Subject: Standby generator for our hire fleet

Hello,

We hire out power to hospitals, factories and building sites. We need a canopied diesel generator set that waits outdoors and takes over when the mains fails. We expect to take 300 a year. It should sit in the middle of the market: price counts, but hire crews are rough.

The load is 500 kVA standby at 400/230 V, three-phase, 50 Hz, power factor 0.8, in rain and in air up to 40 °C. It must run an eight-hour shift at three-quarter load on its own fuel. A contact on the site starts it with nobody there, and a 230 V, 10 A supply is available while it waits. Sound power should stay under 100 dB(A).

For our trailers it may be at most 4.8 m long, 1.8 m wide and 2.7 m high, and weigh 6 t without fuel. One crane hook must lift it from above and land it level, fuelled or not. The rigger must reach the hook point without bringing a ladder. Our fork trucks have forks 180 x 70 mm, which spread to 1.4 m between centres.

Site cables are 20 mm in diameter with M12 lugs, two for each phase and two for the neutral. They come in low at one side. The crew connects them without touching our wiring.

Filters, belt and batteries are serviced from the sides. Doors must open past a right angle, stay open in a fresh wind (10 m/s) and lock. With a door open, the fan and belts must still be guarded to ISO 13857.

The maker will be a normal generator builder: sheet, plate and tube work, welding, machining, coil winding and painting in house. Suppliers offer castings, forgings, pressings, extrusions, plastic and rubber mouldings, and the usual engine and switchgear catalogues.

Please send us a design with your reasoning.

Regards,
Fleet engineering

**Design reasoning**

## What 500 kVA asks of the shaft

500 kVA at 0.8 is 400 kW and 722 A. I rate the set at 550 kVA: 440 kW and 794 A, which just fills an 800 A breaker. Four poles at 1,500 rpm give 50 Hz.

The crank must give 440 kW, plus about 24 kW of alternator loss and 15 kW for the fan: 479 kW. I buy a 13-litre six-cylinder diesel rated 450 kW prime and 495 kW standby. Its peak torque is 495,000 / 157 = 3,150 N m.

Three-quarter load is 330 kW, an estimated 84 litres an hour, so eight hours need 672 litres.

## Fitting it into 4.8 x 1.8 x 2.7 m

Air, engine and exhaust run in one line: inlet end, alternator, engine, fan, coolers, discharge chamber. The control cabinet stands beside the alternator, so it adds no length and the power cables stay short.

| Question | Chosen | Alternative | Why it loses |
|---|---|---|---|
| Fuel | Flat tank in the skid | Upright tank at one end, 1.4 x 1.2 x 0.4 m | Fits at about 4.7 m, but half a tonne of fuel at one end shifts the balance by some 0.2 m as it burns |
| Silencer | In the discharge chamber | On the roof | 2.4 m roof + 0.55 m lagged drum = 2.95 m, over the limit |
| Lifting | Two columns and a cross beam | Eyes on four corners | Needs four chains and a spreader between hook and set |
| Alternator | One bearing, steel discs to the flywheel | Two bearings and a coupling | Longer; only about 15 mm is left between its end cover and the lowest inlet hood |
| Walls | Bolted steel trays | One welded shell | A dent from a fork truck scraps the shell; a tray is changed |

## Fuel under the floor

The tank is 2,721 x 1,394 mm inside. Filling stops 205 mm above its bottom: 778 litres, less the baffles. The suction tube ends 17 mm above the bottom, so about 710 litres are usable: 710 / 84 = 8.5 hours. The neck dips 9 mm below the lid and traps 34 litres of air, against a swell of about 19 litres in 30 K.

Two fork tunnels pass under the tank, 1,180 mm apart and clear to 248 x 106 mm.

## One hook

The eye stands on a 15 mm strap stiffened by a folded beam. The columns stand on solid 50 mm bars let into the skid rails, each held by three M16.

The balance point lies about 200 mm toward the control end from the eye, so the dry set hangs about 9° out of level. At an estimated 5.4 t (53 kN) the sideways part is 8.3 kN, 1.8 m above the feet: 7.5 kN m a column. The outer bolts are 140 mm apart, so one takes about 7.5 / 0.14 + 53 / 6 = 62 kN, or 395 MPa. Class 8.8 yields at 640.

With the posts where they are, moving the frame 200 mm would narrow the alternator doorway from 689 to 489 mm. I kept the doorway, but the tilt misses the brief and leaves the bolts a factor of 640 / 395 = 1.6, too little for a crane's jerk. The frame must move over the balance point, to a place set by weighing the set dry and full; filters and batteries must still pass the narrower door.

Openings in the column skins, 257 mm apart, form the ladder. They take only toes, so a chain sling stays shackled to the eye. Fuelled, the set weighs 5.4 + 0.65 = 6.05 t: 13 mm grade 8 chain carries 5.3 t, so I take 16 mm, which carries 8 t. Its 2 m lie over the grab bar and down the column, and the end ring hangs about 1.2 m above the ground, or 2 m when the set stands on a trailer 0.8 m high. The sling is loose gear and isn't drawn.

## Air in, noise and rain out

Coolant and charge air give off up to 280 kW. The fan's nominal 8 m³/s warms by 280 / (8 x 1.15) = 30 K. The inlet grilles have 1.12 m² of holes, so air enters at about 7 m/s. Hoods behind the inlet end's grilles and blades behind those over the doors are meant to stop driven rain. Hot air leaves mainly through the roof, away from people. Most wall trays are 60 mm deep and carry 40 mm of foam.

Fan and belt guards have 8 mm slots, at least 28 mm from what moves. The fan guard's face comes off in four flat quarters, so that it passes through the engine doors.

## Heat that moves the exhaust

The silencer is bolted at one saddle and slides at the other; the pipe stays slide too. Their slots allow 12 mm of growth, against an estimated 8.2. A double bellows follows the engine on its rubber mounts. Six mounts of 700 kg carry about 2.6 t, 433 kg each on average; the most heavily loaded one has still to be worked out from the pair's balance point.

## From windings to the customer's lugs

A brushless exciter feeds the rotor, so no brushes wear or corrode while the set waits. Two 185 mm² cables a phase lead to 40 x 10 mm copper bars: 794 / 400 = 2 A/mm². Whether bars and breaker carry this in the cabinet's own heat on a 40 °C day must be worked out before release; if they don't, they go up a size. The customer's cables pass a slot in the side and a three-part clamp in the cabinet floor. A clear shield covers the live bars. The site's contact could start the set while the crew has it off, so the shield must hold a switch in the stop circuit closed. It belongs low down near the site's lugs: at the top it would stay closed while someone took out the lower screws and bent the 3 mm sheet away. How its two wires get there past the live bars has still to be worked out. With or without it, the crew pushes in the cabinet's stop button before unscrewing the shield. The site supply warms the coolant and charges two batteries: (1,500 + 138) / 230 = 7.1 A plus the charger's losses, within its 10 A.

## Making 300 a year

| Pieces | Material | Process | What it asks of the shape |
|---|---|---|---|
| Skid, tank, brackets | S235, mostly 3 to 20 mm plate | Laser, brake, weld | Open folds, reachable welds |
| Columns, beam, eye | S355 | Laser, brake, weld | Flat plates and simple channels |
| Walls, doors, roof | DC01, mostly 2 mm | Laser, brake, powder coat | One bend radius per thickness, save at eaves and hoods |
| Alternator adapter, end shield | Cast iron | Sand casting, turning | Draft, even walls, turned fits |
| Rotor fan | A356 | Sand casting, balancing | Blades thinner than the back plate that feeds them |
| Cores | M400-50A | Stamping, stacking | One outline throughout |
| Shaft | 42CrMo4 | Turning, grinding | Steps that fall from the collar beside the core to each end |
| Bars | Copper | Laser, bend, tin | Flat joints |
| Cable clamps | G10 laminate | Milling | Straight-through seats |
| Linings | Foam | Cutting | Few common sizes |

No sheet-metal part earns a press tool at 300 sets. The laminations do: a 460 mm core takes 920, or 276,000 a year.

Buying a finished alternator would save tooling. I make it because the maker winds coils, and I can then put the terminals opposite the cabinet. I haven't compared the costs.

Engine, fan, cooler cores, mounts, bellows, breaker, controller, hinges, latches and sling are bought.

## Order of assembly

1. Weld and coat the skid; fit the mounts.
2. Build the alternator, couple it to the engine and lower the pair.
3. Add the cooling system, guards and air pipes.
4. Fit cabinet, cables and batteries. Torque the cabinet's power joints before cable cleat and shield close them in.
5. Fit bulkhead, silencer and exhaust, then the lifting frame.
6. Add walls, doors and roof; shackle the sling to the eye; fill and test.

## Check against the brief

The model below still lacks the lifting frame's new place and the shield's switch. No set may go out on hire until both are in.

| Target | Verdict |
|---|---|
| 500 kVA, 400/230 V, 50 Hz | 550 kVA by calculation; load run to be tested |
| Eight hours at three-quarter load | 8.5 h at the estimated consumption; to be tested |
| 4.8 x 1.8 x 2.7 m | Met: 4.26 x 1.63 over the hinges x 2.45 m; 2.63 m with the rain flap open; the sling hung down the side adds about 0.05 m of width |
| 6 t without fuel | Met: specified at 4.95 t, estimated from the pieces at 5.4 t |
| One hook, landed level | Lift **missed** as drawn: the column bolts' factor is only 1.6. With the frame moved, bolts, strap, beam and eye must be worked out, then proof-tested. Level landing **missed**, about 9° when dry. Until both are cured, move it by fork truck only |
| Reach the hook without a ladder | Met by the sling, whose end ring hangs about 1.2 m above the ground, so that nobody climbs to hook on; it costs 2 m of crane height. The eye itself is 0.8 m in from the side and the steps are only 94 mm deep, and the lowest is 86 mm high with bolt heads in it: toes, not the whole foot |
| Forks 180 x 70 mm, 1.4 m spread | Met: 248 x 106 mm at 1.18 m |
| Site cables | Met: a slot 574 mm up in the side, eight 20 mm seats and holes for M12 that hold none of our wires, reached by unscrewing the shield; the lugs' bolts come with the cables |
| Unattended start | Provided; to be tested |
| Full load in rain and at 40 °C | To be tested |
| Under 100 dB(A) | To be tested; estimate 97 |
| Side service | Met with the doors as drawn: oil filter and batteries at the front, fuel filters and air element at the rear; filters and batteries to be tried through the narrower alternator door. A belt change means unscrewing the belt guards and four guard quarters |
| Doors | 100° and key locks met; hold of the hooked stays in gusts to be tested |
| ISO 13857 | Met at fan and belt: 8 mm slots need 20 mm of distance and have at least 28 |
| Mid-market price | Not costed |

Other trade-offs:
- There is no bund under the tank, so a leak reaches the ground. This stays open: the buyer must say whether the sites require one, and if so the skid needs a tray under the tank.
- The outer grilles have 25 mm holes without mesh, so protection from moving parts rests on the inner guards.
- On the engine's prime rating the set gives only about 410 kW; the full 440 kW depends on its standby rating.

design.py (build123d, millimetres) builds the pieces and their assembly, and ends with product, the parts list, where each made piece names the folder of its shop programs. Its other words: bodies: what moves as one, the first standing still; joins: how the copies of a body hold; joints: a tree, each at 0 in the pose drawn; stops: copies that meet at the end of a range; loops: pins that close a linkage; couples: gears, screws, belts and cables; order: each copy with the way it comes from, and how far; show: about six seconds of the product at work; yearly: how many are made in a year; spec: the ratings, loads, sizes and flows of such a product; drives: what moves each axis; harnesses: wires and cables with their ends, holds and runs, cut to length. Part 1 of 12:

FILE: design.py
"""Canopied diesel generator set: 550 kVA, 400 V, 50 Hz. The control end is -x, the radiator end +x."""
import math
from functools import cache

from build123d import *


X, Y, Z = Vector(1, 0, 0), Vector(0, 1, 0), Vector(0, 0, 1)
FRONT, REAR = SIDES = (-1, 1)
SIDE_NAMES = {FRONT: "front", REAR: "rear"}
CUT = Mode.SUBTRACT
BEND_R = {1: 1, 1.5: 1.5, 2: 2, 3: 3, 4: 4, 5: 5, 6: 8, 8: 10, 10: 12, 20: 32}  # inside radius by thickness
CLEAR = {4: 4.5, 5: 5.5, 6: 6.6, 8: 9, 10: 11, 12: 13.5, 16: 17.5}  # clearance hole by thread
RIVET_HOLE = {4: 4.2, 5: 5.2}  # with room for the powder coat
BARE_RIVET_HOLE = {4: 4.1, 5: 5.1}  # in the bought fittings
G_HALF, G_HALF_PITCH = 20.955, 1.814  # pipe thread G1/2

# ---- Skid
LENGTH, WIDTH, HEIGHT = 4258, 1600, 2450
HALF_W = WIDTH / 2
SKID_T, SKID_TOP = 6, 475
RAIL_Z, RAIL_TOP_W, RAIL_FOOT_W = 345, 55, 85
WEB_Y = 730  # outer face of the recessed web
WEB_IN = WEB_Y - SKID_T
RUNNER_T, RUNNER_W, RUNNER_X = 8, 80, 1940
SHOE_RISE, SHOE_TOP, SHOE_TIP = 108, 385, 20
TOW_X, TOW_Z, TOW_D = 1980, 66, 60
FORK_XS, FORK_W, FORK_TOP = (-832, 348), 260, 120
STIFFENER_XS, STIFFENER_W = (-1585, -242, 1585), 150
STIFFENER_HOLE_ZS, STIFFENER_HOLE_D = (113, 235), 55
END_MEMBER_Z = 130
MEMBER_XS = (-1315, -708, 514)  # under alternator, flywheel housing and engine front
MEMBER_L, MEMBER_W, MEMBER_CROWN, MEMBER_T, MEMBER_TOP = 1550, 250, 130, 8, 440
MEMBER_Z = RAIL_Z + SKID_T
MEMBER_H = MEMBER_TOP - MEMBER_Z
MEMBER_BOLTS = [(i * 102.5, j * 757) for i in SIDES for j in SIDES]
MOUNT_YS, MOUNT_H, MOUNT_BOLT_Y = (300, 380, 300), 70, 80
OIL_DRAIN_X, WATER_DRAIN_X, DRAIN_Z, DRAIN_CAP_DEPTH = -1314, -1242, 177, 13
DRAIN_D, OIL_HOSE_Y, WATER_HOSE_Y, DRAIN_DROP_X = 19, -120, -60, -1540  # the drain hoses

# ---- Fuel tank, 775 litres and room to swell
TANK_X0, TANK_X1, TANK_W, TANK_T, TANK_TOP = -1180, 1560, 1400, 3, 340
TANK_L, TANK_X, TANK_H = TANK_X1 - TANK_X0, (TANK_X0 + TANK_X1) / 2, TANK_TOP - TANK_T - FORK_TOP
TANK_DRAIN_X, TANK_DRAIN_Z = 100, 138
NECK_Y, NECK_D, FUEL_D = -580, 60.3, 16
SENDER_AT, VENT_AT, DIP_ATS = (-380, 560), (-1100, 480), ((60, 520), (300, 520))
FULL_Z, BLEED_D = TANK_TOP - TANK_T - 9, 1.5  # filling stops at the foot of neck and vent: 34 litres of air stay, for a swell of 19 in 30 K
VENT_DROP_X, VENT_RISE = -1480, 380  # the vent rises over the filler's mouth and ends in the open, under the floor
BAFFLE_XS, BAFFLE_TAB_YS, BAFFLE_TAB_W = (-TANK_L / 4, 0, TANK_L / 4), (-405, -135, 135, 405), 60
BATTERY_L, BATTERY_W, BATTERY_H = 353, 175, 190
TRAY_AT = (-150, -560)

# ---- Canopy
SEAMS = (-2075, -1900, -1200, -962, -273, -55, 679, 1116, 2075)
CORNER, CONTROL_BAY, POST, ALTERNATOR_BAY, COLUMN, ENGINE_BAY, RADIATOR_BAY, OUTLET_BAY = zip(SEAMS, SEAMS[1:])
END_X = SEAMS[-1]
SHEET, WALL_D, LINING_T = 2, 60, 40
EAVES_Z, SKIRT_Z, ROOF_Z = 2245, 2328, 2400
DOOR_Z0, DOOR_Z1, DOOR_GAP = 682, 1924, 3
WALL_ZS, SILL_ZS, DOOR_ZS, HEADER_ZS = (SKID_TOP, EAVES_Z), (SKID_TOP, DOOR_Z0), (DOOR_Z0, DOOR_Z1), (DOOR_Z1, EAVES_Z)
DOOR_D, DOOR_LIP, JAMB_LIP = 44, 20, 25
DOOR_SEAL_W, DOOR_SEAL_WALL, DOOR_SEAL_VENT_D = 16, 2, 3
BOLT_DEPTH = 30  # bolt line behind the skin
LONG_SEAM_ZS, DOOR_SEAM_ZS = (800, 1360, 1920), (635, 1970)  # the rails hold the panels at foot and head
END_BOLT_YS, CORNER_RETURN = (-420, 420), 160
HINGE_ZS, HINGE_OUT = (789, 1613, 1817), 7
LEAF_HOLES, STRAP_HOLES = ((-19, -23), (-19, 23)), ((18, -9), (18, 9), (60, 0))
DOOR_SWING = 100
LATCH_IN, LATCH_SWING, LATCH_PIVOT = 83, 25, (27, 0, -12)
STRIKE_XS, STRIKE_T, LATCH_BITE = (6, LATCH_IN - LATCH_PIVOT[0] - 4), 4, 5  # from the jamb, so far that the catch bears in line with its pivot
LATCH_HOLES = [(i * 28, j * 55) for i in SIDES for j in SIDES]
STAY_Z, STAY_DEPTH, STAY_ON_DOOR, STAY_ON_FRAME = 1886, 86, 150, 330
WINDOW_W, WINDOW_H, WINDOW_Z = 322, 232, 1646
SLOT_W, SLOT_H, SLOT_Z = 366, 112, 574
FILLER_Z, FILLER_TILT = 636, 28
FILLER_HOLES = [(i * 60, j * 115) for i in SIDES for j in SIDES] + [(-87, 0), (87, 0)]
STOP_Z, STOP_WELL = 1491, 40
STOP_HOLES = [(i * 40, j * 40) for i in SIDES for j in SIDES]
PLATE_W, PLATE_H, PLATE_Z = 154, 142, 1719
PLATE_HOLES = [(i * (PLATE_W / 2 - 6), j * (PLATE_H / 2 - 6)) for i in SIDES for j in SIDES]
GRILLE_HOLE, GRILLE_PITCH, GRILLE_Z = 25, 30, 2000  # lowest row
HOOD_GRILLE, OUTLET_GRILLE, ACCESS_GRILLE = (26, 11), (39, 15), (18, 23)  # columns and rows of the same holes in the end walls and the far side
HOOD_H, HOOD_W, HOOD_D, HOOD_T, HOOD_R, HOOD_GAP = 450, 800, 265, 1.5, 10, 4
LOW_HOOD_D = 210  # the lowest hood leaves room to the alternator
HOOD_ZS = [730 + k * HOOD_H for k in range(3)]
HOOD_FLAT, HOOD_FALL, HOOD_SLOPE = 85, 9, 45  # the floor falls to the wall, and drains through the lowest row of holes
HOOD_BACK = 335  # stands above the highest hole, and leaves a throat of 205 under the next hood
STEP_W, STEP_H, STEP_PITCH, STEP_TOP, STEPS = 158, 160, 257, 2123, 6
COLUMN_D, COLUMN_SKIN, COLUMN_FOOT_T, COLUMN_CAP_T, STRAP_T = 100, 3, 20, 20, 15
COLUMN_BOLT_XS, STRAP_BOLT_DEPTHS = (-70, 0, 70), (BOLT_DEPTH, 72)
COLUMN_SEAT_BAR, COLUMN_SEAT_GAP = 50, 0.5  # a square bar let into the rail's top, under the middle of the column
FOOT_BOLT_DEPTH = RAIL_FOOT_W - COLUMN_SEAT_BAR / 2
GUTTER_W, GRAB_D, GRAB_Y, GRAB_Z = 184, 42.4, 690, 2334
BEAM_W, BEAM_H = 196, 150
COLUMN_X, COLUMN_W, POST_X = sum(COLUMN) / 2, COLUMN[1] - COLUMN[0], sum(POST) / 2
ROOF_OVER = 4
INLET_ROOF, OUTLET_ROOF = (-END_X - ROOF_OVER, COLUMN_X - GUTTER_W / 2), (COLUMN_X + GUTTER_W / 2, END_X + ROOF_OVER)
ROOF_SCREW_Z, ROOF_SCREW_HOLE = 2270, 7.5  # wide for M6: a row is 2 m long
ROOF_SCREW_XS = (-2060, -1853, -1557, -1261, -1082, -912, -620, -328, -3, 311, 625, 737, 1059, 1398, 1729, 2060)
GABLE_SCREW_YS = (-520, 0, 520)
DECK_W = 1400  # the roof's flat sheet
ROOF_BAY = 445  # pitch of ribs and linings
GRATING_L, GRATING_W, GRATING_H, GRATING_LAP, GRATING_MESH = 880, 1362, 30, 15, (67.5, 34)  # over the outlet bay; it bears a man
HATCH_AT, HATCH_SCREW_Y = (1020, 350), 118

# ---- Engine and its systems
SAE_X, SHAFT_H = -770, 400
AXIS_Z = MEMBER_TOP + MOUNT_H + SHAFT_H
SAE_BORE, SAE_CIRCLE = 511.2, 530.2  # SAE 1 housing
DISC_D, DISC_CIRCLE, DISC_DEPTH = 466.7, 438.15, 25.4  # SAE 14 flywheel
BLOCK_X0, BLOCK_X1, BORE_PITCH, HOUSING_PAD = 150, 1230, 163, 295
BELT_X, BELT_W, BELT_T = 1361, 28, 5
PULLEYS = {"crank": (0, 0, 100), "fan": (0, 400, 115), "charging": (-300, 330, 40), "tensioner": (-250, 140, 38)}  # y, z, radius; the tensioner rides the slack span
TENSIONER_PIVOT, TENSIONER_ARM_W = (-150, 110), 50
FAN_D, FAN_X, FAN_GAP = 1016, 1530, 12
FAN_Z = AXIS_Z + PULLEYS["fan"][1]
TURBO_Y, TURBO_Z = -340, 390
TURBO_IN, TURBO_OUT, TURBINE_OUT = (470, TURBO_Y, TURBO_Z), (570, -440, 580), (930, TURBO_Y, 660)
MANIFOLD_IN, WATER_OUT, WATER_IN = (870, 300, 670), (1200, 100, 770), (1150, -290, -30)
INTAKE_D, CHARGE_D, WATER_D, HOSE_T, HOSE_LAP, HOSE_GRIP = 127, 101.6, 60.3, 5, 45, 0.5
CHARGE_BEAD_D, CHARGE_BEAD_T, CHARGE_BEAD_L = 105, 1.5, 5  # 2.5 bar of boost pulls on each joint with 2 kN
CLEANER_X, CLEANER_Z, CLEANER_D, CLEANER_SHELF = -945, 1540, 400, 1320
CLEANER_TURN, CLEANER_STRAP_YS = -15, (-90, 130)  # turned so that its element draws out through the rear alternator door
CLEANER_FEET = [Vector(i * 140, y) for i in SIDES for y in CLEANER_STRAP_YS]
CLEANER_BOLTS = [p.rotate(Axis.Z, CLEANER_TURN) for p in CLEANER_FEET]
RADIATOR_X0, RADIATOR_X1, CORE_W, CORE_H, CORE_D, CORE_X = 898, 1112, 1260, 1220, 110, 1040
RADIATOR_X = (RADIATOR_X0 + RADIATOR_X1) / 2
HEADER_TANK_H, RADIATOR_FLANGE, RADIATOR_FOOT_T = 100, 60, 10
EXPANSION_W, EXPANSION_H, EXPANSION_T, EXPANSION_YS, COLD_LEVEL = 80, 150, 4, (-160, 600), 40  # 2 litres in reserve, and 5.8 of air for a swell of 3.5
COOLER_X, COOLER_STUB_X, COOLER_STUB_Y, COOLER_STUB_Z = 940, 715, 545, 1840
WATER_STUB_X = 900
RADIATOR_BOLT_Y, RADIATOR_BOLT_ZS = CORE_W / 2 + 35, (-500, 0, 500)
SHROUD_X, GUARD_X, GUARD_R, GUARD_SWEEP = 770, 658, 550, 179.6
GUARD_SLOT, GUARD_PITCH, GUARD_SLOT_L, GUARD_BRIDGE = 8, 11, 45, 5  # ISO 13857: 20 from what moves; short ribs, which a finger cannot spread
EXHAUST_D, EXHAUST_T, EXHAUST_BEND, ELBOW_BEND = 168, 4, 340, 152  # DN150: 66 m/s and about 4.7 kPa of back pressure at full load
FLANGE_D, FLANGE_T, FLANGE_CIRCLE, FLANGE_BOLTS, FLANGE_HOLE, GASKET_T = 265, 20, 225, 8, 18, 2  # EN 1092-1, DN150 PN6
BELLOWS_L, BELLOWS_FOLD, LAGGING_T = 430, 14, 25
EXHAUST_Z = AXIS_Z + TURBINE_OUT[2] + GASKET_T + FLANGE_T + BELLOWS_L + ELBOW_BEND
SILENCER_X, SILENCER_Z, SILENCER_D, SILENCER_L, SILENCER_T = 1720, 800, 500, 1240, 3
SILENCER_FLANGE, SADDLE_Y, TAIL_Y, TAIL_TOP = 350, 450, -TURBO_Y, HEIGHT - 14

# ---- Alternator; lengths run from the SAE face toward the exciter
STATOR_OD, STATOR_BORE, AIR_GAP, CORE_Z0, CORE_Z1 = 650, 440, 2.5, 305, 765
SLOTS, STATOR_SLOT_W, STATOR_SLOT_H, OVERHANG = 48, 14, 40, 100
POLE_W, POLE_SHOE_W, POLE_SHOE_R, COIL_BUILD = 150, 240, 170, 41
FRAME_R, FRAME_T, FRAME_Z0, FRAME_Z1 = 353, 8, 190, 880
RING_R0, RING_R1, RING_T, RING_CIRCLE, RING_RECESS = 335, 385, 20, 736, 6
DISC_T, DISCS, HUB_CIRCLE, HUB_END, HUB_PILOT = 1.5, 4, 190, 120, 130
HUB_SEAT, CORE_SEAT, EXCITER_SEAT, RECTIFIER_SEAT, PRESS = 110, 120, 60, 24, 0.05
BEARING_BORE, BEARING_OD, BEARING_W, BEARING_Z, PRELOAD_H = 70, 150, 35, 882, 4  # 6314; the wave spring leaves it 2.8 of float
EXCITER_Z0, EXCITER_Z1, EXCITER_OD, EXCITER_BORE, EXCITER_CIRCLE, EXCITER_POLES = 965, 1015, 330, 202, 311, 8
RECTIFIER_Z, CARRIER_D, CARRIER_T, SINK_T, ALTERNATOR_L = 1040, 184, 10, 6, 1080
FOOT_Z, FOOT_T = SAE_X - MEMBER_XS[0], 20
BOX_Z0, BOX_Z1, BOX_W, BOX_TOP, BOX_T = 430, 870, 440, 600, 3
BOARD_Y, BOARD_W, BOARD_T = 410, 280, 20
RISER_Z, RISER_W, RISER_T, RISER_PITCH, RISER_LAP = 811, 40, 8, 70, (284, 308)
STUD_Z, STUD_PITCH, PHASE_GAP, POWER_CABLE_D = 772, 40, 8, 20  # 16 of air from a lug's barrel to the next phase
STUD_FOOT, STUD_COLLAR, STUD_L = 18, 10, 35
REGULATOR_W, REGULATOR_H, REGULATOR_T, REGULATOR_Y, REGULATOR_Z, STANDOFF_H = 150, 100, 1.6, 525, 670, 16

# ---- Control cabinet: x to the right, y up, z out of the doors' face
CABINET_X, CABINET_Y, CABINET_Z = sum(CONTROL_BAY) / 2, -715, 710
CABINET_W, CABINET_H = 590, 1100
CABINET_D, CABINET_FRONT, CABINET_LIPS = 295, 22, (45, 25)
CABINET_DOOR_W, CABINET_DOOR_D, INSTRUMENT_YS, BREAKER_DOOR_YS = 576, 18, (750, 1100), (2, 733)
CONTROLLER_AT, CONTROLLER_W, CONTROLLER_H = (-2, 925), 248, 186
SWITCH_X, PANEL_STOP_Y, ROCKER_Y, SELECTOR_Y = 181, 981, 925, 869
LOCK_ATS = ((240, 925), (236, 398))
BREAKER_Y, BREAKER_FACE, POLE_PITCH, TOGGLE_X = 394, (158, 113), 70, -36
CHASSIS_Z, POST_H, BAR_W, BAR_T, NEUTRAL_X, PAD_Y = -155, 50, 40, 10, 175, 120
LEG_X, LEG_BOLT_X, LEG_BOLT_YS = 275, 235, (-650, -460)
SHIELD_BOLT_YS = (115, 205)

# ---- Cable ways
CONDUIT_D, BRANCH_D, HEATER_CABLE_D, STOP_CABLE_D, LEVEL_CABLE_D = 22, 16, 9, 9, 5.6
CABLE_RAIL_W, CABLE_LANES = 70, 22
LONG_RAIL_AT, LONG_RAIL = (-825, -225), (550, 112, (-200, -55, 90, 235))  # over the flywheel member: length, height, ties
CROSS_RAIL_AT, CROSS_RAIL = (-400, 150), (480, 40, (-195, -65, 65, 195))  # under the sump
RISER_RAIL_AT, RISER_RAIL = (330, -245), (560, 20, (240, 120, 0, -120, -240))  # down the cabinet's side
EARTH_STRAP_AT, BATTERY_SWITCH_AT, BATTERY_SWITCH_H = (30, 620), (310, -560), 240
SITE_EARTH_AT = Vector(-1780, WEB_Y, 250)  # the stud for the earth electrode

CREAM, BLACK, GREEN = "#cfcdbd paint", "#1c222d paint", "#1f6b5c paint"
S235, S355, DC01 = "mild steel S235", "structural steel S355", "steel DC01"


# ================================================================ Features: each works on the part being built
def mid(span):
    return sum(span) / 2


def size(span):
    return span[1] - span[0]


def about(width, centre=0):
    return centre - width / 2, centre + width / 2


def polar(r, angle):
    return r * math.cos(math.radians(angle)), r * math.sin(math.radians(angle))


def bolt_circle(d, count, z, start=None):
    """Points on a circle about z, astride the centre lines unless start is given."""
    return [(*polar(d / 2, (180 / count if start is None else start) + 360 * k / count), z) for k in range(count)]


def across(way, level):
    """The sketch plane square to X (y, z), Y (x, z) or Z (x, y)."""
    return Plane.YZ.offset(level) if way == X else Plane.XZ.offset(-level) if way == Y else Plane.XY.offset(level)


def prism(points, way, span, r=0, mode=Mode.ADD):
    with BuildSketch(across(way, min(span))) as outline:
        Polygon(*points, align=None)
        if r:
            fillet(outline.vertices(), r)
    extrude(outline.sketch, abs(size(span)), dir=way, mode=mode)


def pads(points, w, h, way, span, r=0, mode=Mode.ADD):
    """Rectangles about the points, extruded over the span."""
    with BuildSketch(across(way, min(span))) as outline:
        with Locations(*points):
            RectangleRounded(w, h, r) if r else Rectangle(w, h)
    extrude(outline.sketch, abs(size(span)), dir=way, mode=mode)


def block(xs, ys, zs, r=0, mode=Mode.ADD):
    pads([(mid(xs), mid(ys))], abs(size(xs)), abs(size(ys)), Z, zs, r, mode)


def rods(points, way, d, length, mode=Mode.ADD):
    with Locations(*[Plane(p, z_dir=way) for p in points]):
        Cylinder(d / 2, length, align=(Align.CENTER, Align.CENTER, Align.MIN), mode=mode)


def drill(points, way, d, depth):
    rods(points, way, d, depth, CUT)


def hexagon(flats, zs):
    with BuildSketch(across(Z, zs[0])) as outline:
        RegularPolygon(flats / 2, 6, major_radius=False)
    extrude(outline.sketch, size(zs))


def turned(profile, origin=(0, 0, 0), way=Z, mode=Mode.ADD):
    """Revolves (radius, length) points about the axis through origin; a third figure rounds that corner."""
    radial = Plane(origin, z_dir=way).x_dir
    with BuildSketch(Plane(origin, x_dir=radial, z_dir=radial.cross(way))) as section:
        Polygon(*[corner[:2] for corner in profile], align=None)
        for r, z, radius in (corner for corner in profile if len(corner) > 2):
            fillet(section.vertices().sort_by_distance((r, z))[0], radius)
    revolve(section.sketch, Axis(origin, way), mode=mode)


def sleeve(outer, inner, span, origin=(0, 0, 0), way=Z):
    turned([(inner / 2, span[0]), (outer / 2, span[0]), (outer / 2, span[1]), (inner / 2, span[1])], origin, way)


def sector(r0, r1, a0, a1, corner=0):
    """A face between two radii and two angles."""
    inner, outer = ([polar(r, a) for a in (a0, (a0 + a1) / 2, a1)] for r in (r0, r1))
    face = Face(Wire([Edge.make_line(inner[0], outer[0]), Edge.make_three_point_arc(*outer), Edge.make_line(outer[2], inner[2]), Edge.make_three_point_arc(*inner[::-1])]))
    return face.fillet_2d(corner, face.vertices()) if corner else face


def sectors(fields, zs, mode=Mode.ADD):
    extrude([Pos(0, 0, zs[0]) * sector(*f) for f in fields], size(zs), dir=Z, mode=mode)


def shell_slots(r, middle, count, pitch, wide, zs):
    """Slots along a rolled shell, too narrow for a finger; middle, pitch and width in degrees."""
    sectors([(r - 5, r + 5, *about(wide, a)) for a, _ in grid(count, 1, pitch, 0, (middle, 0))], zs, CUT)


def slot_rows(span):
    """The span, broken by bridges into the fewest slots that a guard may have."""
    count = math.ceil((size(span) + GUARD_BRIDGE) / (GUARD_SLOT_L + GUARD_BRIDGE))
    pitch = (size(span) + GUARD_BRIDGE) / count
    return [about(pitch - GUARD_BRIDGE, u) for u, _ in grid(count, 1, pitch, 0, (mid(span), 0))]


def guard_slots(r, sweep, zs):
    """Slots over this sweep of a rolled guard that stands close to a fan."""
    pitch, wide = (math.degrees(w / (r + SHEET)) for w in (GUARD_PITCH, GUARD_SLOT))
    for row in slot_rows(zs):
        shell_slots(r, 0, int(sweep / pitch), pitch, wide, row)


def grid(nx, ny, px, py, centre=(0, 0)):
    return [(centre[0] + (i - (nx - 1) / 2) * px, centre[1] + (j - (ny - 1) / 2) * py) for i in range(nx) for j in range(ny)]


def folded(points, t, way, span, radius=None):
    """Bent sheet. The points are the sharp corners of one face; the metal lies to their left."""
    corners = [Vector(p) for p in points]
    runs = [(b - a).normalized() for a, b in zip(corners, corners[1:])]
    edges, ends = [], []
    for inset in (0, t):
        last = first = corners[0] + Z.cross(runs[0]) * inset
        for corner, a, b in zip(corners[1:], runs, runs[1:]):
            hand = math.copysign(1, a.cross(b).Z)
            r = (radius or BEND_R[t]) + t * (hand > 0)
            centre = corner - a * r * math.tan(math.radians(a.get_angle(b)) / 2) + Z.cross(a) * r * hand
            arc = [centre - Z.cross(v).normalized() * (r * hand - inset) for v in (a, a + b, b)]
            edges += [Edge.make_line(last, arc[0]), Edge.make_three_point_arc(*arc)]
            last = arc[2]
        ends.append((first, corners[-1] + Z.cross(runs[-1]) * inset))
        edges.append(Edge.make_line(last, ends[-1][1]))
    section = Face(Wire(edges + [Edge.make_line(a, b) for a, b in zip(*ends)]))
    extrude(across(way, min(span)) * section, abs(size(span)), dir=way)


def pan(w, h, depth, t=SHEET, **edges):
    """A tray with its outer face on z = 0 and flanges toward -z. left, right, bottom and top may be
    None (no flange) or (depth, lip, lip's span): a positive lip turns outward, a negative one inward."""
    bend = BEND_R[t] + t
    edges = {name: edges.get(name, (depth, 0, None)) for name in ("left", "right", "bottom", "top")}
    flat = {name: half - bend * bool(edges[name]) for name, half in zip(edges, (w / 2, w / 2, h / 2, h / 2))}
    xs, ys = (-flat["left"], flat["right"]), (-flat["bottom"], flat["top"])
    block(xs, ys, (-t, 0))
    for name, sign, half, way, span in (("left", -1, w / 2, Y, ys), ("right", 1, w / 2, Y, ys), ("bottom", -1, h / 2, X, xs), ("top", 1, h / 2, X, xs)):
        if edges[name]:
            deep, lip, lip_span = edges[name]
            root = [(sign * (half - 2 * bend), 0), (sign * half, 0)]
            folded((root + [(sign * half, bend * bool(lip) - deep)])[::-sign], t, way, span)
            if lip:
                level = t * (lip > 0) - deep
                folded((root + [(sign * half, level), (sign * (half + lip), level)])[::-sign], t, way, lip_span or span)


def piped(points, d, wall, bend, mode=Mode.ADD):
    """Tube along straight runs with bends of one radius; no wall gives a rod."""
    with BuildLine(mode=Mode.PRIVATE) as path:
        FilletPolyline(*points, radius=bend)
    with BuildSketch(Plane(points[0], z_dir=Vector(points[1]) - Vector(points[0]))) as section:
        Circle(d / 2)
        if wall:
            Circle(d / 2 - wall, mode=CUT)
    sweep(section.sketch, path.wire(), mode=mode)


def plain_plate(w, h, t, holes=(), d=0, r=0):
    """A flat plate on z = 0 with like holes."""
    with BuildPart() as plate:
        block(about(w), about(h), (0, t), r)
        if holes:
            drill(holes, Z, d, t)
    return plate.part


def plain_tube(d, wall, length):
    with BuildPart() as tube:
        sleeve(d, d - 2 * wall, (0, length))
    return tube.part


def bent_tube(route, d, wall, bend):
    """A pipe or moulded hose with its origin at the route's start."""
    with BuildPart() as tube:
        piped([Vector(p) - Vector(route[0]) for p in route], d, wall, bend)
    return tube.part


# ================================================================ Parts list, places, joins and order of assembly
PIECES, PLACES, BODIES = {}, {}, {"frame": []}
JOINS, JOINTS, STOPS, LOOPS, COUPLES, HARNESSES = [], [], [], [], [], []
FREE_LENGTHS = {  # of each harness, from hold to hold in the order of its runs
    "Pole link 1": [115], "Pole link 2": [79], "Pole link 3": [115], "Exciter link 1": [85], "Exciter link 2": [70], "Exciter link 3": [85], "Exciter link 4": [70],
    "Exciter link 5": [85], "Exciter link 6": [70], "Exciter link 7": [85], "Exciter phase U": [56], "Exciter phase V": [57], "Exciter phase W": [56],
    "Main field -": [150, 75, 83, 59], "Main field +": [129, 75, 83, 59], "Auxiliary leads": [120, 220], "Exciter leads": [150, 395, 85, 85],
    "Sensing leads": [180, 225, 150, 145, 110], "Coolant level cable": [410, 145, 755],
    "Cabinet loom": [108, 36, 18, 27, 10, 25, 34, 6, 30, 32, 3, 12, 16, 25, 18, 7, 66, 49, 50, 47, 49, 49, 55, 48, 48, 48, 49, 49, 51, 49, 48, 45, 51, 272, 36, 18, 27,
                     84, 43, 41, 41, 43, 190, 310, 150, 100, 75, 135, 120, 95, 340, 75, 80, 75, 85, 115, 70, 150, 130, 130, 130, 130, 80, 110, 95, 80,
                     100, 140, 130, 65, 59, 56, 85, 85, 85],
    "Power cable U1": [325, 95], "Power cable U2": [350, 88], "Power cable V1": [405, 95], "Power cable V2": [435, 88], "Power cable W1": [490, 95],
    "Power cable W2": [520, 88], "Power cable N1": [550, 95], "Power cable N2": [580, 88], "Earth strap": [315], "Earth cable": [525],
    "Heater cable": [285, 255, 121, 121, 121, 121, 545, 146, 146, 146, 330, 131, 131, 131, 705, 335],
    "Engine harness": [125, 125, 280, 121, 121, 121, 121, 535, 146, 146, 146, 295, 131, 131, 131, 530, 295, 320, 355, 315, 143, 170, 295, 170, 300, 160, 300, 285, 195, 185,
                     345, 100],
    "Starter cable": [575], "Battery link": [198], "Battery switch cable": [250], "Return cable": [825], "Stop cable": [165, 170, 270],
}


def made(material, finish, *names):
    for name in names:
        PIECES[name] = {"folder": name.lower().replace(" ", "_"), "material": material, "finish": finish}


def bought(name, what, material, finish, grams, *threads):
    PIECES[name] = {"bought": what, "material": material, "finish": finish, "grams": grams} | ({"threads": list(threads)} if threads else {})


def thread(d, start, way, length, male=False, pitch=None):
    return {"male": male, "d": d, "pitch": pitch or PITCH[d], "from": list(Vector(start)), "to": list(Vector(start) + way * length)}


def at(origin, z=Z, x=None):
    return Plane(origin, x_dir=x, z_dir=z).location


def point(frame, *local):
    return (frame * Pos(Vector(*local))).position


def heading(frame, way):
    return point(frame, way) - frame.position


def place(piece, *spots):
    """Sets copies of a piece and gives their names."""
    there = PLACES.setdefault(piece, [])
    there += spots
    return [f"{piece}-{k + 1}" for k in range(len(there) - len(spots), len(there))]


def copies(piece, part):
    return [spot * part for spot in PLACES[piece]]


def joint(name, kind, on, members, origin, axis, travel=None, **more):
    """A moving body and the joint that carries it, under one name."""
    BODIES[name] = list(members)
    JOINTS.append({"name": name, "type": kind, "on": on, "moves": name, "at": list(Vector(origin)), "axis": list(axis)} | ({"range": list(travel)} if travel else {}) | more)


def stop(name, value, a, b):
    STOPS.append({"joint": name, "at": value, "between": [a, b]})


class Bench:
    """A run of assembly steps. Places and ways are given in its frame."""

    def __init__(self, name, frame=Location()):
        self.name, self.frame, self.steps, self.held = name, frame, [], []

    def put(self, names, way=None, travel=0, via=(), **more):
        """One step; via are further moves on the way out from the place."""
        if via:
            more["path"] = [list(heading(self.frame, move)) for move in (way * travel, *via) if move.length]
        elif travel:
            more |= {"from": list(heading(self.frame, way)), "travel": travel}
        self.steps.append({"put": list(names)} | more)
        self.held += [n for n in names if n[0] != "@"]
        return list(names)

    def fit(self, piece, spots, way=None, travel=0, via=(), in_place=None, **joins):
        """Puts copies of a piece and joins each to the copies named: weld=[...], glue=[...], press=[...]."""
        names = place(piece, *[self.frame * s for s in (spots if isinstance(spots, list) else [spots])])
        JOINS.extend([name, other, how] for how, others in joins.items() for other in others for name in names)
        return self.put(names, way, travel, via, **({"in_place": in_place} if in_place else {}))

    def unit(self, pieces, spot, way=None, travel=0, **more):
        """Puts the parts of one bought unit together."""
        return self.put([place(piece, self.frame * spot)[0] for piece in pieces], way, travel, **more)

    def mount(self, other, way=None, travel=0, **more):
        """Puts what was built on another bench."""
        self.steps.append({"group": other.name, "steps": other.steps})
        self.put(["@" + other.name], way, travel, **more)
        self.held += other.held

    def standard(self, piece, code, points, way, travel, finish="stainless steel", via=(), **joins):
        PIECES[piece] = {"bought": code, "finish": finish}
        return self.fit(piece, [at(p, way) for p in points], way, travel, via, **joins)

    def nuts(self, d, points, way, travel, via=()):
        flats, high, flange, _ = FLANGE_NUT[d]
        bought(f"Flange nut M{d}", f"flange nut M{d}, class 8, zinc plated, DIN 6923", "steel, class 8", "zinc steel", round(0.0056 * flats**2 * high, 1), thread(d, (0, 0, 0), Z, high))
        return self.fit(f"Flange nut M{d}", [at(p, way) for p in points], way, travel, via)

    def bolts(self, d, length, points, way, grip=0, via=(), nut_via=()):
        """Flange bolts with their heads toward way; with a grip, nuts behind it."""
        flats, high, flange, _ = FLANGE_BOLT[d]
        piece = f"Flange bolt M{d}x{length}"
        bought(piece, f"hex flange bolt M{d} x {length}, class 8.8, zinc plated, DIN 6921", "steel, class 8.8", "zinc steel",
               round(0.008 * flats**2 * high + 0.0058 * d**2 * length, 1), thread(d, (0, 0, 0), -Z, length, True))
        names = self.fit(piece, [at(p, way) for p in points], way, length + 2, via)
        return names + (self.nuts(d, [Vector(p) - way * grip for p in points], -way, length - grip + 2, nut_via) if grip else [])

    def contact_nuts(self, points, way, travel, via=()):
        """For joints that carry the load current: the washer keeps up their pressure as they heat and settle."""
        bought("Contact nut M12", "hexagon nut M12, class 8, with captive conical spring washer DIN 6796, zinc plated", "steel, class 8", "zinc steel", 27,
               thread(12, (0, 0, CONE_WASHER_T), Z, CONTACT_NUT_H))
        return self.fit("Contact nut M12", [at(p, way) for p in points], way, travel, via)

    def screws(self, d, length, points, way, via=()):
        return self.standard(f"Pan screw M{d}x{length}", f"ISO7045 M{d}x{length}", points, way, length + 2, via=via)

    def rivets(self, d, grip, points, way):
        return self.standard(f"Rivet {d}x{grip}", f"RIVET {d}x{grip}", points, way, grip + 2 * d)

    def grommets(self, piece, points, way, panel):
        hole, bore, t = GROMMETS[piece]
        bought(piece, f"rubber grommet for a {hole} mm hole, {hole} x {bore}, {t} mm panel", "rubber NBR", "black rubber", round(0.14 * hole, 1))
        PIECES[piece]["flexible"] = True
        return self.fit(piece, [at(p, way) for p in points], way, 20, snap=panel)

    def hold(self, spot, along, **by):
        return by | {"at": list(point(self.frame, spot)), "along": list(heading(self.frame, along))}

    def clip(self, d, spot, up, leg):
        """A P-clip with its bolt at spot, in a tapped hole; leg points from the loop to the bolt."""
        piece = f"P-clip {d}"
        bought(piece, f"rubber-lined steel P-clip {d} x {CLIP_W} for an M6 bolt", "steel", "zinc steel", round(6 + 0.5 * d))
        name = self.fit(piece, at(spot, up, leg), up, 20)[0]
        self.bolts(6, 12, [Vector(spot) + up * CLIP_LEG], up)
        return self.hold(point(at(spot, up, leg), clip_axis(d)), up.cross(leg), by=name)

    def tie(self, panel, spot, up, along, d, via=()):
        """A bundle of this size, tied to a mount that is stuck on the panel."""
        bought("Tie mount", "self-adhesive cable tie mount 25 x 25", "PA6", "white plastic", 2)
        mount = self.fit("Tie mount", at(spot, up, along), up, 15, via, glue=[panel])[0]
        return self.hold(Vector(spot) + up * (TIE_MOUNT_H + d / 2), along, tie=mount)

    def gland(self, d, spot, way, plugged=False, nut_via=()):
        """A plugged gland waits for one of the site's cables."""
        flats, high, bore, cables = GLANDS[d]
        piece, what = f"{'Plugged gland' if plugged else 'Gland'} M{d}", f"nylon gland M{d} x {GLAND_PITCH} with locknut, for {cables}{', with blanking plug' * plugged}"
        bought(piece, what, "PA6", "black plastic", round(0.03 * d**2), thread(d, (0, 0, 0), -Z, 9, True, GLAND_PITCH))
        name = self.fit(piece, at(spot, way), way, 15)[0]
        bought(f"Gland nut M{d}", what, "PA6", "black plastic", round(0.1 * d), thread(d, (0, 0, -SHEET), -Z, 5, False, GLAND_PITCH))
        self.fit(f"Gland nut M{d}", at(spot, way), -way, 15, nut_via)
        return self.hold(Vector(spot) + way * (high - 6), way, by=name)

    def end(self, copy, by, spot, out, row=None, **more):
        """Where a wire ends on a copy, and the way in which it leaves."""
        more |= {"row": list(heading(self.frame, row))} if row else {}
        return {"on": copy, "by": by, "at": list(point(self.frame, spot)), "out": list(heading(self.frame, Vector(out).normalized()))} | more

    def run(self, *way, **dress):
        """Ends and holds by name, and between them the points that the fitter leads it by."""
        return {"via": [p if isinstance(p, str) else list(point(self.frame, p)) for p in way]} | dress

    def harness(self, name, ends, runs, wires=(), **more):
        """Laid after the last step so far."""
        lengths = iter(FREE_LENGTHS.get(name, ()))
        for run in runs:
            run["via"][:-1] = [item for p in run["via"][:-1] for item in ([p, next(lengths, 0)] if isinstance(p, str) else [p])]
        HARNESSES.append({"name": name, "after": self.steps[-1]["put"][-1], "ends": ends, "runs": runs, "wires": [list(wire) for wire in wires]} | more)

    def lead(self, net, kind, amps, start, finish, *points, name=None):
        """A single wire; led through points, it is dressed along them."""
        self.harness(name or net, {"a": start, "b": finish}, [self.run("a", *points, "b", dressed=bool(points))], [(net, "a.1", "b.1", kind, amps)])


# ================================================================ Standard parts
PITCH = {4: 0.7, 5: 0.8, 6: 1, 8: 1.25, 10: 1.5, 12: 1.75, 16: 2}
FLANGE_BOLT = {6: (10, 6.6, 14.2, 1.1), 8: (13, 8.1, 18, 1.2), 10: (15, 9.2, 22.3, 1.5), 12: (16, 11.5, 26.6, 1.8), 16: (21, 14.4, 35, 2.4)}  # flats, height, flange, rim
FLANGE_NUT = {6: (10, 6, 14.2, 1.1), 8: (13, 8, 17.9, 1.2), 10: (15, 10, 21.8, 1.5), 12: (18, 12, 26, 1.8)}
PAN_HEAD = {4: (8, 3.1), 5: (9.5, 3.7), 6: (12, 4.6)}
GROMMETS = {"Cable grommet": (30, 24, 2), "Floor grommet": (40, 32, 3)}  # hole, bore, panel
GLANDS = {16: (19, 23, 9.2, "4.5 to 10 mm"), 32: (38, 34, 21.5, "15 to 25 mm")}  # flats, height, seal as tightened
GLAND_PITCH = 1.5
CONE_WASHER_D, CONE_WASHER_T, CONTACT_NUT_H, CONTACT_BOLT_L = 29, 3, 10.8, 35  # DIN 6796 for M12, pressed flat
CLIP_W, CLIP_WALL, CLIP_LEG, STANDOFF_D, TIE_MOUNT_H = 15, 2.8, 2, 7.1, 6


def flanged_hexagon(flats, high, flange, rim):
    hexagon(flats, (0, high))
    turned([(0, 0), (flange / 2, 0), (flange / 2, rim), (0.45 * flats, 2 * rim), (0, 2 * rim)])


def bolt_heads(points, way, d):
    """The heads of a bought unit's own bolts and unions."""
    flats, high, flange, rim = FLANGE_BOLT[d]
    rods(points, way, flange, rim)
    with BuildSketch(*[Plane(p, z_dir=way) for p in points]) as heads:
        RegularPolygon(flats / 2, 6, major_radius=False)
    extrude(heads.sketch, high, dir=way)


def shank(d, length, top=0):
    turned([(0, top), (d / 2, top), (d / 2, 0.6 - length), (d / 2 - 0.6, -length), (0, -length)])


def make_flange_bolt(d, length):
    with BuildPart() as bolt:
        flanged_hexagon(*FLANGE_BOLT[d])
        shank(d, length)
    return bolt.part


def make_flange_nut(d):
    with BuildPart() as nut:
        flanged_hexagon(*FLANGE_NUT[d])
        drill([(0, 0, 0)], Z, d, d)
    return nut.part


def make_contact_nut():
    with BuildPart() as nut:
        hexagon(18, (CONE_WASHER_T, CONE_WASHER_T + CONTACT_NUT_H))
        drill([(0, 0, CONE_WASHER_T)], Z, 12, CONTACT_NUT_H)
        sleeve(CONE_WASHER_D, 13, (0, CONE_WASHER_T))
    return nut.part


def make_contact_bolt():
    with BuildPart() as bolt:
        rods([(0, 0, 0)], Z, CONE_WASHER_D, CONE_WASHER_T)
        hexagon(18, (CONE_WASHER_T, CONE_WASHER_T + 7.5))
        shank(12, CONTACT_BOLT_L - CONE_WASHER_T)
    return bolt.part


def make_pan_screw(d, length):
    head, high = PAN_HEAD[d]
    with BuildPart() as screw:
        rods([(0, 0, 0)], Z, head, high)
        fillet(screw.edges().sort_by(Axis.Z)[-1], 0.55 * high)
        for w, h in ((d, 1), (1, d)):
            block(about(w), about(h), (high / 2, high), mode=CUT)
        shank(d, length)
    return screw.part


def make_rivet(d, grip):
    with BuildPart() as rivet:
        with BuildSketch(Plane.XZ):
            with BuildLine():
                Polyline((0.875 * d, 0), (d / 2, 0), (d / 2, -grip), (0.875 * d, -grip))
                RadiusArc((0.875 * d, -grip), (0, -grip - 0.6 * d), 0.95 * d)
                Line((0, -grip - 0.6 * d), (0, 0.6 * d))
                RadiusArc((0, 0.6 * d), (0.875 * d, 0), 0.95 * d)
            make_face()
        revolve(axis=Axis.Z)
    return rivet.part


def make_cap_screw(d, length):
    with BuildPart() as screw:
        rods([(0, 0, 0)], Z, 1.5 * d + 1, d)
        with BuildSketch(across(Z, d)):
            RegularPolygon((d - 1) / 2, 6, major_radius=False)
        extrude(amount=-0.55 * d, mode=CUT)
        shank(d, length)
    return screw.part


def make_clinch_nut(d):
    with BuildPart() as nut:
        turned([(d / 2, -0.9), (4.35, -0.9), (4.35, 0), (5.5, 0), (5.5, 4), (d / 2, 4)])
    return nut.part


def make_standoff(d, length):
    return plain_tube(STANDOFF_D, (STANDOFF_D - d) / 2, length)


def make_grommet(name):
    hole, bore, t = GROMMETS[name]
    rim, barb = hole / 2 + 3, hole / 2 + 1.5
    with BuildPart() as grommet:  # the panel lies under z = 0
        turned([(bore / 2, 2), (rim, 2, 1), (rim, 0), (hole / 2, 0), (hole / 2, -t), (barb, -t), (barb, -t - 1), (hole / 2 - 1, -t - 4), (bore / 2, -t - 4)])
    return grommet.part


def clip_axis(d):
    return Vector(-d / 2 - 10, 0, d / 2 + CLIP_WALL)


def make_p_clip(d):
    start = clip_axis(d) - Y * CLIP_W / 2
    with BuildPart() as clip:
        block((start.X, CLIP_W / 2), about(CLIP_W), (0, CLIP_LEG))
        rods([start], Y, d + 2 * CLIP_WALL - 0.2, CLIP_W)
        drill([start], Y, d, CLIP_W)
        drill([(0, 0, 0)], Z, 6.4, CLIP_LEG)
    return clip.part


def make_tie_mount():
    with BuildPart() as mount:
        block(about(25), about(25), (0, 2), 2)
        block(about(10), about(8), (0, TIE_MOUNT_H), 1)
        block(about(5.5), about(8), (2, 4.2), mode=CUT)
    return mount.part


def make_gland(d, plugged=False):
    flats, high, bore, _ = GLANDS[d]
    with BuildPart() as gland:
        hexagon(flats, (0, 0.24 * high))
        hexagon(flats, (0.3 * high, 0.64 * high))
        turned([(0, -9), (d / 2, -9), (d / 2, 0), (0.48 * flats, 0), (0.48 * flats, high, 0.15 * flats), (0, high)])
        drill([(0, 0, -9)], Z, d - 4, high - 3)
        if plugged:
            rods([(0, 0, high)], Z, bore, 2)
        else:
            drill([(0, 0, 0)], Z, bore, high)
    return gland.part


def make_gland_nut(d):
    with BuildPart() as nut:
        hexagon(GLANDS[d][0] + 2, (-SHEET - 5, -SHEET))
        drill([(0, 0, 0)], -Z, d, 9)
    return nut.part


def cable_rail(length, high, ties):
    """A bridge along x, slotted at each station for the ties of two runs."""
    with BuildPart() as rail:
        folded([(length / 2, 0), (length / 2, high), (-length / 2, high), (-length / 2, 0)], 3, Y, about(CABLE_RAIL_W))
        pads([(x, k * CABLE_LANES) for x in ties for k in (-1, 0, 1)], 16, 10, Z, (high - 3, high), 3, CUT)
    return rail.part


def hose_clamp(bore):
    """A worm-drive clip for the hose on a pipe of this size."""
    r = bore / 2 + HOSE_T
    with BuildPart() as clamp:
        sleeve(2 * r + 1.6, 2 * r, about(12))
        block(about(18), (r + 0.2, r + 10), about(13))
        rods([(8, r + 5.2, 0)], X, 7, 8)
    return clamp.part


def ear_clamp(bore):
    """A strip closed round the hose by its interlock, and drawn tight by pinching the ear."""
    r = bore / 2 + HOSE_T
    with BuildPart() as clamp:
        rods([(0, 0, -4.5)], Z, 2 * r + 1.6, 9)
        prism([(-2, r), (2, r), (5.5, r + 4.5), (-5.5, r + 4.5)], Z, about(9))
        prism([(-0.5, r - 0.7), (0.5, r - 0.7), (3.9, r + 3.7), (-3.9, r + 3.7)], Z, about(9), mode=CUT)
        drill([(0, 0, -4.5)], Z, 2 * r, 9)
    return clamp.part


# ================================================================ Skid and fuel tank
made(S235, BLACK, "Tank shell", "Tank end", "Tank baffle", "Tank lid", "Tank neck", "Drain socket", "Drain union", "Sender boss", "Dip tube", "Vent socket", "Vent pipe", "Fork tunnel",
     "Front web", "Rear web", "Runner", "Skid shoe", "Front rail", "Rear rail", "Skid stiffener", "End member", "Column seat", "Rail gusset",
     "Inlet floor", "Outlet floor", "Cross member", "Bearer", "Battery tray", "Battery bar",
     "Long cable rail", "Cross cable rail", "Battery switch stand")
VENT_PIPE = [(0, 0, 0), (0, 0, VENT_RISE), (VENT_DROP_X - VENT_AT[0], 0, VENT_RISE), (VENT_DROP_X - VENT_AT[0], 0, -30)], 21.3, 2, 50  # route, diameter, wall, bend
VENT_SOCKET, VENT_BLEED_Z = (26.9, 2.7, 40), TANK_TOP - TANK_T - BLEED_D - FULL_Z  # diameter, wall, length
SENDER_THREAD, SENDER_PITCH = 41.91, 2.309  # G1 1/4
SENDER_BOSS_D, SENDER_BOSS_H, SENDER_SOCKET, DIP_ZS = 60, 18, Vector(0, -30, 25), (FORK_TOP + 20, TANK_TOP + 47)
SOCKET_OUTSIDE, SOCKET_BORE, SOCKET_THREAD_Z = [(9, -TANK_T), (9, 0), (15, 0), (20, 10), (20, 35), (19, 36)], 14, 16
UNION_OUTSIDE = [(9, -50), (10, -42), (9, -40), (10, -32), (9, -30), (9, -8), (16, -8), (16, 0), (G_HALF / 2, 0), (G_HALF / 2, 16.5), (9, 18)]
UNION_BORE = 13
POST_AT, POST_FEET, CLAMP_MOUTH = Vector(148, -58, BATTERY_H - 20), {1: 19.5, -1: 17.9}, (52, 0, 9)
DEUTSCH_PITCH, DEUTSCH_PIN = 4.5, 1.6  # DT sockets, size 16 contacts
BATTERY_SWITCH_STUDS = [(side * 18, 0, -50) for side in SIDES]
TRAY_END, TRAY_BOLT_X, TRAY_EAR = BATTERY_L + 5, BATTERY_L + 24, 140
PANEL_BAYS = (CORNER, CONTROL_BAY, POST, ALTERNATOR_BAY, ENGINE_BAY, RADIATOR_BAY, OUTLET_BAY)
RADIATOR_FOOT_BOLTS = [(i * 25, j * RADIATOR_BOLT_Y) for i in SIDES for j in SIDES]
SADDLE_BOLTS = [(i * 25, j * (SADDLE_Y + 50)) for i in SIDES for j in SIDES]
HOSE_CLIP = 28
HOSE_CLIPS = [(x, WATER_HOSE_Y, 1) for x in MEMBER_XS] + [(MEMBER_XS[0], OIL_HOSE_Y, -1)]  # member, hose, the side of its bolt
HOSE_CLIP_BOLTS = [(x, y - side * clip_axis(HOSE_CLIP).X) for x, y, side in HOSE_CLIPS]


def stations(bay):
    """Where a wall panel is bolted to the rails below and above it."""
    return [mid(bay)] if size(bay) < 450 else [bay[0] + 110, bay[1] - 110] + [mid(bay)] * (size(bay) > 800)

def make_tank_shell():
    with BuildPart() as shell:
        folded([(-TANK_W / 2, TANK_H), (-TANK_W / 2, 0), (TANK_W / 2, 0), (TANK_W / 2, TANK_H)], TANK_T, X, about(TANK_L))
        drill([(TANK_DRAIN_X - TANK_X, -TANK_W / 2, TANK_DRAIN_Z - FORK_TOP)], Y, 18, TANK_T)
    return shell.part


def make_tank_end():
    with BuildPart() as end:
        block(about(TANK_W - 2 * TANK_T), (TANK_T, TANK_H), about(TANK_T))
        fillet(end.edges().filter_by(Axis.Z).group_by(Axis.Y)[0], BEND_R[TANK_T])
    return end.part


def make_tank_baffle():
    with BuildPart() as baffle:
        block(about(TANK_W - 2 * TANK_T), (TANK_T, TANK_H), about(TANK_T))
        chamfer(baffle.edges().filter_by(Axis.Z), 40)  # fuel passes below, air above
        drill([(x, TANK_H / 2, -TANK_T) for x in (-400, 0, 400)], Z, 100, 2 * TANK_T)
        pads([(y, TANK_H) for y in BAFFLE_TAB_YS], BAFFLE_TAB_W, 2 * TANK_T, Z, about(TANK_T))  # welded tight in the lid's slots
    return baffle.part


def make_tank_lid():
    with BuildPart() as lid:
        block(about(TANK_L), about(TANK_W + 12), (-TANK_T, 0))
        for spots, d in (([(POST_X, NECK_Y)], NECK_D), ([SENDER_AT], 44), ([VENT_AT], VENT_SOCKET[0]), (DIP_ATS, FUEL_D)):
            drill([(x - TANK_X, y, 0) for x, y in spots], -Z, d, TANK_T)
        pads([(x, y) for x in BAFFLE_XS for y in BAFFLE_TAB_YS], TANK_T + 0.3, BAFFLE_TAB_W + 0.3, Z, (-TANK_T, 0), mode=CUT)
    return lid.part


def make_tank_neck():
    return plain_tube(NECK_D, 3, 80)


def make_drain_socket():
    mouth = SOCKET_OUTSIDE[-1][1]
    with BuildPart() as socket:
        turned([(SOCKET_BORE / 2, -TANK_T), *SOCKET_OUTSIDE, (SOCKET_BORE / 2, mouth)])
        drill([(0, 0, SOCKET_THREAD_Z)], Z, G_HALF, mouth)
    return socket.part


def make_sender_boss():
    return plain_tube(SENDER_BOSS_D, (SENDER_BOSS_D - SENDER_THREAD) / 2, SENDER_BOSS_H)


def make_dip_tube():
    return plain_tube(FUEL_D, 1.5, size(DIP_ZS))


def make_vent_socket():
    with BuildPart() as socket:  # the bleed hole lets the air under the lid out as the fuel swells
        add(plain_tube(*VENT_SOCKET))
        drill([(0, 0, VENT_BLEED_Z)], X, BLEED_D, VENT_SOCKET[0])
    return socket.part


def make_vent_pipe():
    return bent_tube(*VENT_PIPE)


def make_level_sender():
    with BuildPart() as sender:
        hexagon(50, (0, 12))
        turned([(0, 38), (18, 38), (18, 0), (SENDER_THREAD / 2, 0), (SENDER_THREAD / 2, -16), (6, -16), (6, -190), (17, -190), (17, -220), (0, -220)])
        pads([(0, SENDER_SOCKET.Z)], 17, 22, Y, (SENDER_SOCKET.Y, 0), 3)
        pads([(0, SENDER_SOCKET.Z)], 11.4, 16.4, Y, (SENDER_SOCKET.Y, SENDER_SOCKET.Y + 15), mode=CUT)
        rods([SENDER_SOCKET + (x, 2, z) for x, z in grid(2, 1, DEUTSCH_PITCH, 0)], Y, DEUTSCH_PIN, 14)
    return sender.part


def make_fork_tunnel():
    with BuildPart() as tunnel:
        folded([(FORK_W / 2, RUNNER_T), (FORK_W / 2, FORK_TOP), (-FORK_W / 2, FORK_TOP), (-FORK_W / 2, RUNNER_T)], SKID_T, Y, about(WIDTH - 8))
    return tunnel.part


@cache
def make_rear_web():
    end, rise = LENGTH / 2 - RUNNER_T, SHOE_RISE + RUNNER_T * math.tan(math.pi / 8)
    half = [(LENGTH / 2 - rise, RUNNER_T), (end, rise), (end, RAIL_Z)]
    with BuildPart() as web:
        with BuildSketch() as outline:
            Polygon(*half, *[(-x, z) for x, z in half[::-1]], align=None)
            fillet(outline.vertices().filter_by_position(Axis.Y, 0, RAIL_Z - 1), BEND_R[RUNNER_T])
            with Locations(*[(x, 0) for x in FORK_XS]):
                RectangleRounded(FORK_W, 2 * FORK_TOP, BEND_R[SKID_T] + SKID_T, mode=CUT)
            with Locations((-TOW_X, TOW_Z), (TOW_X, TOW_Z)):
                Circle(TOW_D / 2, mode=CUT)
        extrude(amount=SKID_T)
    return web.part


def make_front_web():
    with BuildPart() as web:
        add(make_rear_web())
        drill([(TANK_DRAIN_X, TANK_DRAIN_Z, 0)], Z, 46, SKID_T)
        drill([(x, DRAIN_Z, 0) for x in (OIL_DRAIN_X, WATER_DRAIN_X)], Z, 21.5, SKID_T)
    return web.part


def make_runner():
    return plain_plate(2 * RUNNER_X, RUNNER_W, RUNNER_T)


def make_skid_shoe():
    with BuildPart() as shoe:
        folded([(RUNNER_X - LENGTH / 2, 0), (-SHOE_RISE, 0), (0, SHOE_RISE), (0, SHOE_TOP), (-SHOE_TIP - 5, SHOE_TOP + SHOE_TIP)], RUNNER_T, Y, about(RUNNER_W))
    return shoe.part


@cache
def make_front_rail():
    high = SKID_TOP - RAIL_Z
    with BuildPart() as rail:
        folded([(RAIL_TOP_W, high), (0, high), (0, 0), (RAIL_FOOT_W, 0)], SKID_T, X, about(2 * END_X))
        drill([(x, BOLT_DEPTH, high) for bay in PANEL_BAYS for x in stations(bay)], -Z, 8, SKID_T)  # tapped M8
        block(about(COLUMN_W + 2 * COLUMN_SEAT_GAP, COLUMN_X), about(COLUMN_SEAT_BAR, FOOT_BOLT_DEPTH), (high - SKID_T, high), mode=CUT)  # for the column seat
        drill([(x + u, HALF_W + v, 0) for x in MEMBER_XS for u, v in MEMBER_BOLTS if v < 0], Z, CLEAR[12], SKID_T)
    return rail.part


def make_rear_rail():
    with BuildPart() as rail:
        mirror(make_front_rail(), Plane.XZ)
    return rail.part


def make_skid_stiffener():
    deep, half = HALF_W - WEB_Y - 4, STIFFENER_W / 2
    with BuildPart() as stiffener:
        folded([(-half, 0), (-half, -deep), (half, -deep), (half, 0)], 5, Z, (RUNNER_T, RAIL_Z))
        drill([(0, -deep, z) for z in STIFFENER_HOLE_ZS], Y, STIFFENER_HOLE_D, 5)
        drill([(0, -deep, RAIL_Z + 22), (0, -deep, RUNNER_T - 30)], Y, 110, 5)  # scallops that let water out
    return stiffener.part


def make_end_member():
    bend, inner = BEND_R[SKID_T] + SKID_T, HALF_W - RAIL_FOOT_W
    with BuildPart() as member:
        folded([(-WALL_D, END_MEMBER_Z), (0, END_MEMBER_Z), (0, RAIL_Z)], SKID_T, Y, about(2 * WEB_IN))
        block((-SKID_T, 0), about(2 * inner), (RAIL_Z, MEMBER_Z))
        folded([(0, MEMBER_Z), (0, SKID_TOP), (-WALL_D, SKID_TOP)], SKID_T, Y, about(WIDTH - 2 * RAIL_TOP_W))
        pads([(0, mid((MEMBER_Z, SKID_TOP - bend)))], WIDTH - 2 * SKID_T, SKID_TOP - bend - MEMBER_Z, X, (-SKID_T, 0), BEND_R[SKID_T])  # closes the rails
        drill([(-BOLT_DEPTH, y, SKID_TOP) for y in END_BOLT_YS], -Z, 8, SKID_T)  # tapped M8
    return member.part


def make_column_seat():
    return plain_plate(COLUMN_W, COLUMN_SEAT_BAR, COLUMN_SEAT_BAR, [(x, 0) for x in COLUMN_BOLT_XS], 16)  # tapped M16


def make_rail_gusset():
    wide, high = RAIL_FOOT_W - SKID_T, SKID_TOP - SKID_T - MEMBER_Z
    with BuildPart() as gusset:
        prism([(10, 0), (wide, 0), (wide, high), (10, high), (0, high - 10), (0, 10)], Z, about(8))
    return gusset.part
